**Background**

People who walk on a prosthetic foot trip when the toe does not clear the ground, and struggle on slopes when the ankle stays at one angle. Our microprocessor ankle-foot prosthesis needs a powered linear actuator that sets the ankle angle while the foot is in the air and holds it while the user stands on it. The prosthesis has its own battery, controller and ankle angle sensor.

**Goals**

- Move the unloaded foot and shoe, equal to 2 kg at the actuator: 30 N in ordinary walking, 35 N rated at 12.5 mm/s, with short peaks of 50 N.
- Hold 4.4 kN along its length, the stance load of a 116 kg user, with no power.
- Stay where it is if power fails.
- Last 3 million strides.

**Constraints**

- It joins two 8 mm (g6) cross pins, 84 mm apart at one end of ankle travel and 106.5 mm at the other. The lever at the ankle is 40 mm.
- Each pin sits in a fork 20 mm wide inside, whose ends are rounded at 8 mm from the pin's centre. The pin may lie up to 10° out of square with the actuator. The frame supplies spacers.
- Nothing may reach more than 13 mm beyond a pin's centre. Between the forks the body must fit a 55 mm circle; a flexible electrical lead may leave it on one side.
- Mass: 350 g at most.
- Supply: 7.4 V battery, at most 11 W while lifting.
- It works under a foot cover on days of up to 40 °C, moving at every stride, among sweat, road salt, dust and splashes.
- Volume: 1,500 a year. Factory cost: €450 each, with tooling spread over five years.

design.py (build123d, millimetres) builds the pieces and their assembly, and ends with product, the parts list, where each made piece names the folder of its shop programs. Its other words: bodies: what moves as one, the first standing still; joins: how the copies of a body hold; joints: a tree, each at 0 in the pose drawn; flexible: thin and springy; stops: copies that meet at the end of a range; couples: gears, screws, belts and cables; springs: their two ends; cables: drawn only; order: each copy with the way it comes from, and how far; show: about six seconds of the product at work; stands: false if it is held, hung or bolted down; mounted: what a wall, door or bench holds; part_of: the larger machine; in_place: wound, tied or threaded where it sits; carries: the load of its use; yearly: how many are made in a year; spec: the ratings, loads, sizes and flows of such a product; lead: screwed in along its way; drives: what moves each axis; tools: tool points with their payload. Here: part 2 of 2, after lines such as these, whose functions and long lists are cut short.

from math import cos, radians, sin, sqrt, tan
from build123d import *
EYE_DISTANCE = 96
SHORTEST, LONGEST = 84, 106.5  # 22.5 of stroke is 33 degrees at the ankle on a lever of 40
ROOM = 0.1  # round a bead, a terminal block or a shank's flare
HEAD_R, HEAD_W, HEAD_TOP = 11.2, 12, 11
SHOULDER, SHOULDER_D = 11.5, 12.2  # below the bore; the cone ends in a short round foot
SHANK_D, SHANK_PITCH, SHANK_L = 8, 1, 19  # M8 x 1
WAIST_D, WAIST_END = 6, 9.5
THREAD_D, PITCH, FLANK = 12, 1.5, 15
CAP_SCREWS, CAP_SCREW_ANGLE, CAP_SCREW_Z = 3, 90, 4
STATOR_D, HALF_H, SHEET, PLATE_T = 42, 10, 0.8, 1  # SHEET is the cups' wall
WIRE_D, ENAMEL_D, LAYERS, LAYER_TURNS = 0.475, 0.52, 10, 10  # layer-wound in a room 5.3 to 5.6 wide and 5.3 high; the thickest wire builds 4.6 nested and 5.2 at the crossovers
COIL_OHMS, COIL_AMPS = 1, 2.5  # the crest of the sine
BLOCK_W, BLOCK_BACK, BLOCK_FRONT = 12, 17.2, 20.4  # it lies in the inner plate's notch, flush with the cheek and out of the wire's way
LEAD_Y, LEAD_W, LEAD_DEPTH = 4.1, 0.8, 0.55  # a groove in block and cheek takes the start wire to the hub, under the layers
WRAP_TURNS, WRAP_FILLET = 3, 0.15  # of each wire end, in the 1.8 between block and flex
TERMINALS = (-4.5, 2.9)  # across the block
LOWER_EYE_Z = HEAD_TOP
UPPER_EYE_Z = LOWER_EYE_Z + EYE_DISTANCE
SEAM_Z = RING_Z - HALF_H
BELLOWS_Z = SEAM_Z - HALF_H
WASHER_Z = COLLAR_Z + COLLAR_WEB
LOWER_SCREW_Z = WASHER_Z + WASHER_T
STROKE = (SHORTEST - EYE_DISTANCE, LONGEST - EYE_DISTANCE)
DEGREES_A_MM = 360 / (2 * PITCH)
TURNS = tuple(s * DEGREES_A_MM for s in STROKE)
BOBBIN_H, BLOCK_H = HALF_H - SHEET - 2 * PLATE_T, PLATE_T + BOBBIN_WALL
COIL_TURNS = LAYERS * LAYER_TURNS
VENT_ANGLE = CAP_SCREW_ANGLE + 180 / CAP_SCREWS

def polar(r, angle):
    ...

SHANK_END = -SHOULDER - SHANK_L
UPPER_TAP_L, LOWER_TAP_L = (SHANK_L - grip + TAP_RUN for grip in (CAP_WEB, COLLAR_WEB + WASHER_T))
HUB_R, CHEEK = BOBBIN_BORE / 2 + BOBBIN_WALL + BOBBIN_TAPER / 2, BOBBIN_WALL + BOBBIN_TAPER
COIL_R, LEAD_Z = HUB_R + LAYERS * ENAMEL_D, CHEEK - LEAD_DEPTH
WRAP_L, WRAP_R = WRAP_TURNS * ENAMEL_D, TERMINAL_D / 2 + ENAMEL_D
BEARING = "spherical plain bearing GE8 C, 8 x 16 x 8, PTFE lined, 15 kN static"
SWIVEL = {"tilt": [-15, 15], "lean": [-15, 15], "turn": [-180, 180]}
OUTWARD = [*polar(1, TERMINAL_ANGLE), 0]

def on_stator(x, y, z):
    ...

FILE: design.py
def coil_leads(up):
    """The start wire runs from the hub along the lead-in groove to its wrap, the finish from the last layer over the block to the other."""
    low, high, first_turn = PLATE_T + LEAD_Z + ENAMEL_D / 2, BLOCK_H + ENAMEL_D / 2 + ROOM, BLOCK_FRONT + ENAMEL_D / 2
    finish_y = TERMINALS[0]
    ways = [[(sqrt((HUB_R + ENAMEL_D) ** 2 - LEAD_Y**2), LEAD_Y, low), (BLOCK_FRONT - ENAMEL_D, LEAD_Y, low), (first_turn, TERMINALS[1] + WRAP_R, low - ENAMEL_D / 2)],
            [(sqrt(COIL_R**2 - finish_y**2), finish_y, high), (BLOCK_FRONT - ENAMEL_D, finish_y, high), (first_turn, finish_y, BLOCK_H / 2 + WRAP_R)]]
    return [{"d": WIRE_D, "finish": "copper", "through": [["stator", on_stator(x, up * y, up * z), OUTWARD] for x, y, z in way]} for way in ways]


def numbered(name, *numbers):
    return [f"{name}-{n}" for n in numbers]


def eye_steps(n):
    return [{"put": [f"Eye-{n}"]},
            {"put": [f"Spiral ring-{2 * n}"], "from": [0, 1, 0], "travel": 10},
            {"put": [f"Bearing race-{n}", f"Bearing liner-{n}", f"Bearing ball-{n}"], "from": [0, -1, 0], "travel": 15},
            {"put": [f"Spiral ring-{2 * n - 1}"], "from": [0, -1, 0], "travel": 10}]


def half_steps(n, up):
    """The wound bobbin goes on to the inner plates, and the cup with its outer plate over it."""
    way = [0, 0, up]
    return [{"group": f"winding {n}", "steps": [{"put": [f"Bobbin-{n}"]},
                                                {"put": numbered("Terminal pin", 2 * n - 1, 2 * n), "from": OUTWARD, "travel": 6},
                                                {"put": [f"Coil-{n}"], "in_place": "wound"},
                                                # The pins are dipped in solder at 400 C, which strips the enamel; the joints are seen and the ohms measured while they lie open.
                                                {"put": numbered("Wire wrap", 2 * n - 1, 2 * n), "in_place": "wound"}]},
            {"put": [f"@winding {n}"], "from": way, "travel": 12},
            {"group": f"can {n}", "steps": [{"put": [f"Outer pole plate-{n}"]}, {"put": [f"Stator cup-{n}"], "from": way, "travel": 15}]},
            {"put": [f"@can {n}"], "from": way, "travel": 15}]


product = {
    "name": "Linear actuator of a microprocessor prosthetic ankle",
    "yearly": 1500,
    "part_of": "microprocessor ankle-foot prosthesis",
    "stands": False,
    "mounted": ["Eye-2"],  # in the prosthesis a pin through each ball holds it
    "pieces": {
        "Eye": {"folder": "eye", "material": "stainless steel 17-4PH H1025", "finish": "stainless steel",
                "threads": [{"male": True, "d": SHANK_D, "pitch": SHANK_PITCH, "from": [0, 0, SHANK_END], "to": [0, 0, -SHOULDER - WAIST_END]}]},
        "Bearing race": {"bought": BEARING, "material": "bearing steel", "finish": "steel", "grams": 2.3},
        "Bearing liner": {"bought": BEARING, "material": "PTFE fabric", "finish": "#3a2a1a plastic", "grams": 0.2},
        "Bearing ball": {"bought": BEARING, "material": "bearing steel", "finish": "chrome", "grams": 4.1},
        "Spiral ring": {"bought": "spiral retaining ring (circlip) for a bore of 16, two turns, light duty", "material": "stainless spring steel 301", "finish": "stainless steel", "grams": 0.15, "flexible": True},
        "Cap": {"folder": "cap", "material": "aluminium 7075-T6", "finish": "black anodised"},  # like the collar, it bears 305 MPa under the eye's shoulder, of 410 allowed
        "Upper screw": {"folder": "upper_screw", "material": "stainless steel 420", "finish": "stainless steel",  # both screws from bar that is sold tempered to 800 MPa
                        "threads": [{"male": False, "d": SHANK_D, "pitch": SHANK_PITCH, "from": [0, 0, 0], "to": [0, 0, UPPER_TAP_L]}]},
        "Lower screw": {"folder": "lower_screw", "material": "stainless steel 420", "finish": "stainless steel",
                        "threads": [{"male": False, "d": SHANK_D, "pitch": SHANK_PITCH, "from": [0, 0, 0], "to": [0, 0, LOWER_TAP_L]}]},
        "Grooved ring": {"folder": "grooved_ring", "material": "aluminium 6061-T6", "finish": "aluminium"},
        "Button screw": {"bought": "ISO7380 M3x4", "finish": "stainless steel"},
        "Vent filter": {"bought": "porous vent filter disc 4.1 x 1.5, sintered PE, 50 um, water repellent", "material": "HDPE", "finish": "black plastic", "grams": 0.01},
        "Dowel": {"bought": "ISO2338 2x4"},
        "Stator cup": {"folder": "stator_cup", "material": "galvanised steel DX51D", "finish": "zinc steel"},
        "Inner pole plate": {"folder": "inner_pole_plate", "material": "galvanised steel DX51D", "finish": "zinc steel"},
        "Outer pole plate": {"folder": "outer_pole_plate", "material": "galvanised steel DX51D", "finish": "zinc steel"},
        "Bobbin": {"folder": "bobbin", "material": "PBT-GF30", "finish": "#e8e4d0 plastic"},
        "Coil": {"bought": f"stepper motor winding, {COIL_TURNS} turns of solderable enamelled copper wire {WIRE_D}, class 155, {COIL_OHMS} ohm, {COIL_AMPS} A peak",
                 "material": "copper", "finish": "copper", "grams": 17},  # only the wire is bought
        "Terminal pin": {"bought": "terminal pin 0.8 x 5, knurled, tinned brass", "material": "brass", "finish": "tin", "grams": 0.02},
        "Wire wrap": {"bought": f"end of the winding's wire, {WRAP_TURNS} turns, dip-soldered with SAC305", "material": "copper", "finish": "tin", "grams": 0.02},
        "Flex circuit": {"folder": "flex_circuit", "material": "copper-clad polyimide", "finish": "#b8681a plastic", "flexible": True},
        "Solder bead": {"bought": "lead-free solder SAC305", "material": "tin", "finish": "tin", "grams": 0.01},
        "Pad solder": {"bought": "lead-free solder SAC305, pre-tinning", "material": "tin", "finish": "tin", "grams": 0.01},
        "Tape": {"bought": "yellow polyester insulating tape, 12.7 wide, self-adhesive", "material": "PET", "finish": "#c8b000 plastic", "grams": 0.2, "flexible": True},
        "Potting": {"bought": "clear epoxy potting resin", "material": "epoxy resin", "finish": "clear", "grams": 0.4},
        "Nut": {"folder": "nut", "material": "phosphor bronze", "finish": "bronze"},
        "Magnet": {"bought": "stepper motor rotor magnet, radial neodymium ring N42SH (150 C), 23 x 17 x 38, ground, 24 poles", "material": "neodymium", "finish": "nickel", "grams": 54},
        "Bellows ring": {"folder": "bellows_ring", "material": "aluminium 6061-T6", "finish": "aluminium"},
        "Bellows": {"folder": "bellows", "material": "rubber CR", "finish": "black rubber"},
        "Collar": {"folder": "collar", "material": "aluminium 7075-T6", "finish": "aluminium"},
        "Collar washer": {"folder": "collar_washer", "material": "stainless spring steel 301", "finish": "stainless steel"},
    },
    "bodies": {
        "foot end": ["Lower screw-1", "Eye-2", "Collar-1", "Collar washer-1", "Bearing race-2", "Bearing liner-2", *numbered("Spiral ring", 3, 4)],
        "stator": ["Eye-1", "Bearing race-1", "Bearing liner-1", *numbered("Spiral ring", 1, 2), "Cap-1", "Upper screw-1", "Grooved ring-1", "Dowel-1",
                   *numbered("Button screw", 1, 2, 3), *numbered("Vent filter", 1, 2, 3),
                   *numbered("Terminal pin", 1, 2, 3, 4), *numbered("Wire wrap", 1, 2, 3, 4), *numbered("Solder bead", 1, 2, 3, 4), *numbered("Pad solder", 1, 2, 3, 4),
                   *[copy for name in ("Stator cup", "Inner pole plate", "Outer pole plate", "Bobbin", "Coil") for copy in numbered(name, 1, 2)],
                   "Flex circuit-1", "Tape-1", "Potting-1", "Bellows ring-1", "Bellows-1"],
        "rotor": ["Nut-1", "Magnet-1"],
        "upper ball": ["Bearing ball-1"],
        "lower ball": ["Bearing ball-2"],
    },
    "joins": [
        *[[f"Spiral ring-{n}", f"Eye-{(n + 1) // 2}", "snap"] for n in (1, 2, 3, 4)],
        *[[f"Bearing race-{n}", f"Eye-{n}", "press"] for n in (1, 2)],
        *[[f"Terminal pin-{n}", f"Bobbin-{(n + 1) // 2}", "press"] for n in (1, 2, 3, 4)],
        *[[f"Wire wrap-{n}", f"Terminal pin-{n}", "solder"] for n in (1, 2, 3, 4)],
        *[[f"Solder bead-{n}", other, "solder"] for n in (1, 2, 3, 4) for other in (f"Terminal pin-{n}", "Flex circuit-1")],
        *[[f"Pad solder-{n}", "Flex circuit-1", "solder"] for n in (1, 2, 3, 4)],
        *[[f"Coil-{n}", f"Bobbin-{n}", "linked"] for n in (1, 2)],
        # All on a mandrel through the claws. The inner plates, and each outer plate in its cup, are spot-welded before the bobbins go in.
        # Five pulsed laser spots of 1.2 on the seam, 60 degrees apart and from the terminals, then join both rims to the inner plates.
        ["Inner pole plate-1", "Inner pole plate-2", "weld"],
        *[[f"Outer pole plate-{n}", f"Stator cup-{n}", "weld"] for n in (1, 2)],
        *[[f"Inner pole plate-{n}", f"Stator cup-{n}", "weld"] for n in (1, 2)],
        *[[disc, "Grooved ring-1", "press"] for disc in numbered("Vent filter", 1, 2, 3)],
        ["Dowel-1", "Grooved ring-1", "glue"],
        ["Grooved ring-1", "Stator cup-1", "glue"],
        ["Bellows ring-1", "Stator cup-2", "glue"],
        ["Bellows-1", "Bellows ring-1", "snap"],
        ["Tape-1", "Stator cup-1", "glue"],
        ["Potting-1", "Stator cup-1", "glue"],
        ["Potting-1", "Flex circuit-1", "glue"],
        ["Magnet-1", "Nut-1", "glue"],  # elastic, in strips in the nut's recess
        # Locking compound in the threads; the medium grade on the three button screws lets go with the key.
        ["Eye-1", "Upper screw-1", "glue"],
        ["Eye-2", "Lower screw-1", "glue"],
        *[[screw, "Grooved ring-1", "glue"] for screw in numbered("Button screw", 1, 2, 3)],
    ],
    "joints": [  # the stroke has no guide but the two threads; the pins of shin and foot keep both screws from turning
        {"name": "stroke", "type": "slide", "on": "foot end", "moves": "stator", "at": [0, 0, LOWER_SCREW_Z], "axis": [0, 0, 1], "range": STROKE},
        {"name": "rotor", "type": "screw", "on": "stator", "moves": "rotor", "at": [0, 0, SEAM_Z], "axis": [0, 0, -1], "pitch": PITCH, "range": TURNS},
        {"name": "upper eye", "type": "ball", "on": "stator", "moves": "upper ball", "at": [0, 0, UPPER_EYE_Z], "axis": [0, 1, 0], "range": SWIVEL},
        {"name": "lower eye", "type": "ball", "on": "foot end", "moves": "lower ball", "at": [0, 0, LOWER_EYE_Z], "axis": [0, 1, 0], "range": SWIVEL},
    ],
    "couples": [{"follows": "rotor", "drive": "stroke", "ratio": DEGREES_A_MM, "between": ["Nut-1", "Lower screw-1"], "left": True}],
    "stops": [{"joint": "rotor", "at": TURNS[0], "between": ["Nut-1", "Cap-1"]}, {"joint": "rotor", "at": TURNS[1], "between": ["Nut-1", "Grooved ring-1"]}],
    # Two-phase stepper on sine currents. Warm and at 250 rpm it pulls out at 150 N mm on 2.5 A (three quarters of its 200 at standstill), at 115 on 1.8 A, and at 178 on the boost of 3.3 A.
    # The two threads ask 1.65 N mm for each newton when new (friction 0.1), and 2.48 when worn (0.17). To that come 3 N of bellows, 4 N mm for a ramp of 60 ms,
    # and the worst side pull in the guide: 12 N mm new, 26 worn. So, new and worn, in N mm and as a share of the pull-out:
    #   lowering the foot, 30 N, 1.8 A:  39 (34%) and 79 (69%)
    #   lifting it, 30 N, 2.5 A:         70 (47%) and 111 (74%)
    #   rated 35 N, 2.5 A:               79 (52%) and 124 (82%, or 69% on the boost)
    #   peak 50 N, 3.3 A:                103 (58%) and 161 (90%)
    # The foot's ankle angle sensor shows a lost step, and the controller makes it up on the boost. Without power the threads hold by friction.
    # The motor turns the rotor, and the stroke follows; the drive is stated at the stroke, after the threads
    "drives": [{"joint": "stroke", "by": ["Coil-1", "Magnet-1"], "rated": 35, "peak": 50, "speed": 12.5}],
    "tools": [{"on": "Eye-1", "at": [0, 0, UPPER_EYE_Z], "payload_kg": 2}],
    "springs": [{"copy": "Bellows-1", "from": ["stator", [0, 0, BELLOWS_Z]], "to": ["foot end", [0, 0, WASHER_Z]]}],  # a seal that folds with the stroke, moulded at this length, with no preload
    # Supply: the 7.4 V lithium-ion pack of the foot, through two current-regulated H-bridges on the foot's controller, which is no part of this unit.
    # At 100 C and 250 rpm a phase needs 6 V on 2.5 A (3.3 V in the copper, 2.3 of back EMF, and 2.2 across its inductance) and its bridge 0.5, so a pack run down to 6.5 V
    # keeps the current; the boost, at half speed, needs 6.1 V in all. Fuse and cell protection are in that pack.
    # Heat: cold, the coils lose 6.3 W while the foot is lifted, 3.2 W while it is lowered, and nothing at rest. In steady walking each move takes up to 26% of the stride.
    # Warm, with the worn threads' friction and the iron's loss, that is a mean of 4.2 W; under a cover (10 K/W) the can stands at 67 C in a room of 25 C, and at 83 C,
    # with the winding at 92, on a day of 40 C. The magnet bears 150 C, the wire 155, the bobbins 130, the adhesives 120 and the bellows 100.
    # Duty limit: 40% on 2.5 A, and the boost for 2 s at a time. The controller sums the current squared, and leaves out toe lifts above a mean of 2.5 W (cold) over five minutes.
    # Phase A, 1 ohm, 2.5 A peak, 1.8 A rms (boost 2.3): pads J2 (green) and J1 (yellow), flex circuit, the two upper pins, their wraps, Coil-1.
    # Phase B, 1 ohm, 2.5 A peak, 1.8 A rms (boost 2.3): pads J3 (red) and J4 (blue), flex circuit, the two lower pins, their wraps, Coil-2.
    # The unit has no brake, encoder, sensor or stop button: switching the bridges off stops and locks it.
    "cables": coil_leads(1) + coil_leads(-1),
    "order": [
        {"put": ["Upper screw-1"]},
        {"put": ["Cap-1"], "from": [0, 0, 1], "travel": 15},
        {"group": "upper eye", "steps": eye_steps(1)},
        # A key holds the screw, and the eye is turned by its flats. Both M8 threads are cut in phase, so at full torque its bore stands within 15 degrees of Y.
        {"put": ["@upper eye"], "from": [0, 0, 1], "travel": 25},
        {"group": "rotor", "steps": [{"put": ["Nut-1"]}, {"put": ["Magnet-1"], "from": [0, 0, -1], "travel": 50}]},
        {"put": ["@rotor"], "from": [0, 0, -1], "travel": 23, "lead": PITCH, "at": [0, 0, 0]},
        {"group": "ring", "steps": [{"put": ["Grooved ring-1"]}, {"put": ["Dowel-1"], "from": [0, 0, -1], "travel": 6},
                                    *[{"put": [f"Vent filter-{n + 1}"], "from": [*polar(1, VENT_ANGLE + n * 360 / CAP_SCREWS), 0], "travel": 5} for n in range(CAP_SCREWS)]]},
        {"group": "stator", "steps": [
            {"put": ["Inner pole plate-1"]},
            {"put": ["Inner pole plate-2"], "from": [0, 0, -1], "travel": 10},
            *half_steps(1, 1),
            *half_steps(2, -1),
            {"put": ["@ring"], "from": [0, 0, 1], "travel": 10},
            {"put": ["Bellows ring-1"], "from": [0, 0, -1], "travel": 10}]},
        {"put": ["@stator"], "from": [0, 0, -1], "travel": 60},  # over a sleeve of 0.3 film on the magnet; once the screws are in it must draw out freely, which gauges the centring
        *[{"put": [f"Button screw-{n + 1}"], "from": [*polar(1, CAP_SCREW_ANGLE + n * 360 / CAP_SCREWS), 0], "travel": 8} for n in range(CAP_SCREWS)],
        {"group": "foot end", "steps": [
            *eye_steps(2),
            {"put": ["Collar-1"], "from": [0, 0, 1], "travel": 20},
            {"put": ["Bellows-1"], "from": [0, 0, 1], "travel": 20},
            {"put": ["Collar washer-1"], "from": [0, 0, 1], "travel": 40},
            {"put": ["Lower screw-1"], "from": [0, 0, 1], "travel": 40}]},
        # With the nut at its short stop, the foot end is run in until a gauge with two pins 84 apart enters both eyes; a turn off would show as 1.5.
        # The bellows' lip is then pushed up over the ring's cone into its groove.
        {"put": ["@foot end"], "from": [0, 0, -1], "travel": 21, "lead": -PITCH, "at": [0, 0, 0]},
        {"put": ["Tape-1"], "in_place": "wound"},
        {"put": ["Flex circuit-1"], "from": OUTWARD, "travel": 10},
        {"put": numbered("Solder bead", 1, 2, 3, 4) + numbered("Pad solder", 1, 2, 3, 4), "from": OUTWARD, "travel": 5},
        {"put": ["Potting-1"], "in_place": "poured"},
    ],
    "show": [
        {"move": {"stroke": STROKE[1], "upper eye.turn": 8, "lower eye.turn": 15}, "seconds": 1.4},
        {"move": {"stroke": STROKE[0], "upper eye.turn": -8, "lower eye.turn": -17}, "seconds": 2.8},
        {"move": {"stroke": 0, "upper eye.turn": 0, "lower eye.turn": 0}, "seconds": 1.5},
        {"move": {"upper eye.tilt": 8, "lower eye.tilt": -8}, "seconds": 0.4},
        {"move": {"upper eye.tilt": 0, "lower eye.tilt": 0}, "seconds": 0.4},
    ],
    "carries": [{"on": ["Eye-1"], "newtons": 4400}],  # stance of a user of 116 kg, held without power
    "spec": {"grams": 308,
             "size": [None, None, EYE_DISTANCE + 2 * HEAD_TOP], "volts": 7.4, "watts": 11,
             "work": [{"drive": "rotor", "by": "motor", "out": "stroke", "travel": LONGEST - SHORTEST, "newtons": 30, "rated": 150}],
             "loads": [{"on": "Bearing ball-1", "newtons": 4400, "way": [0, 0, 1]}]},
}
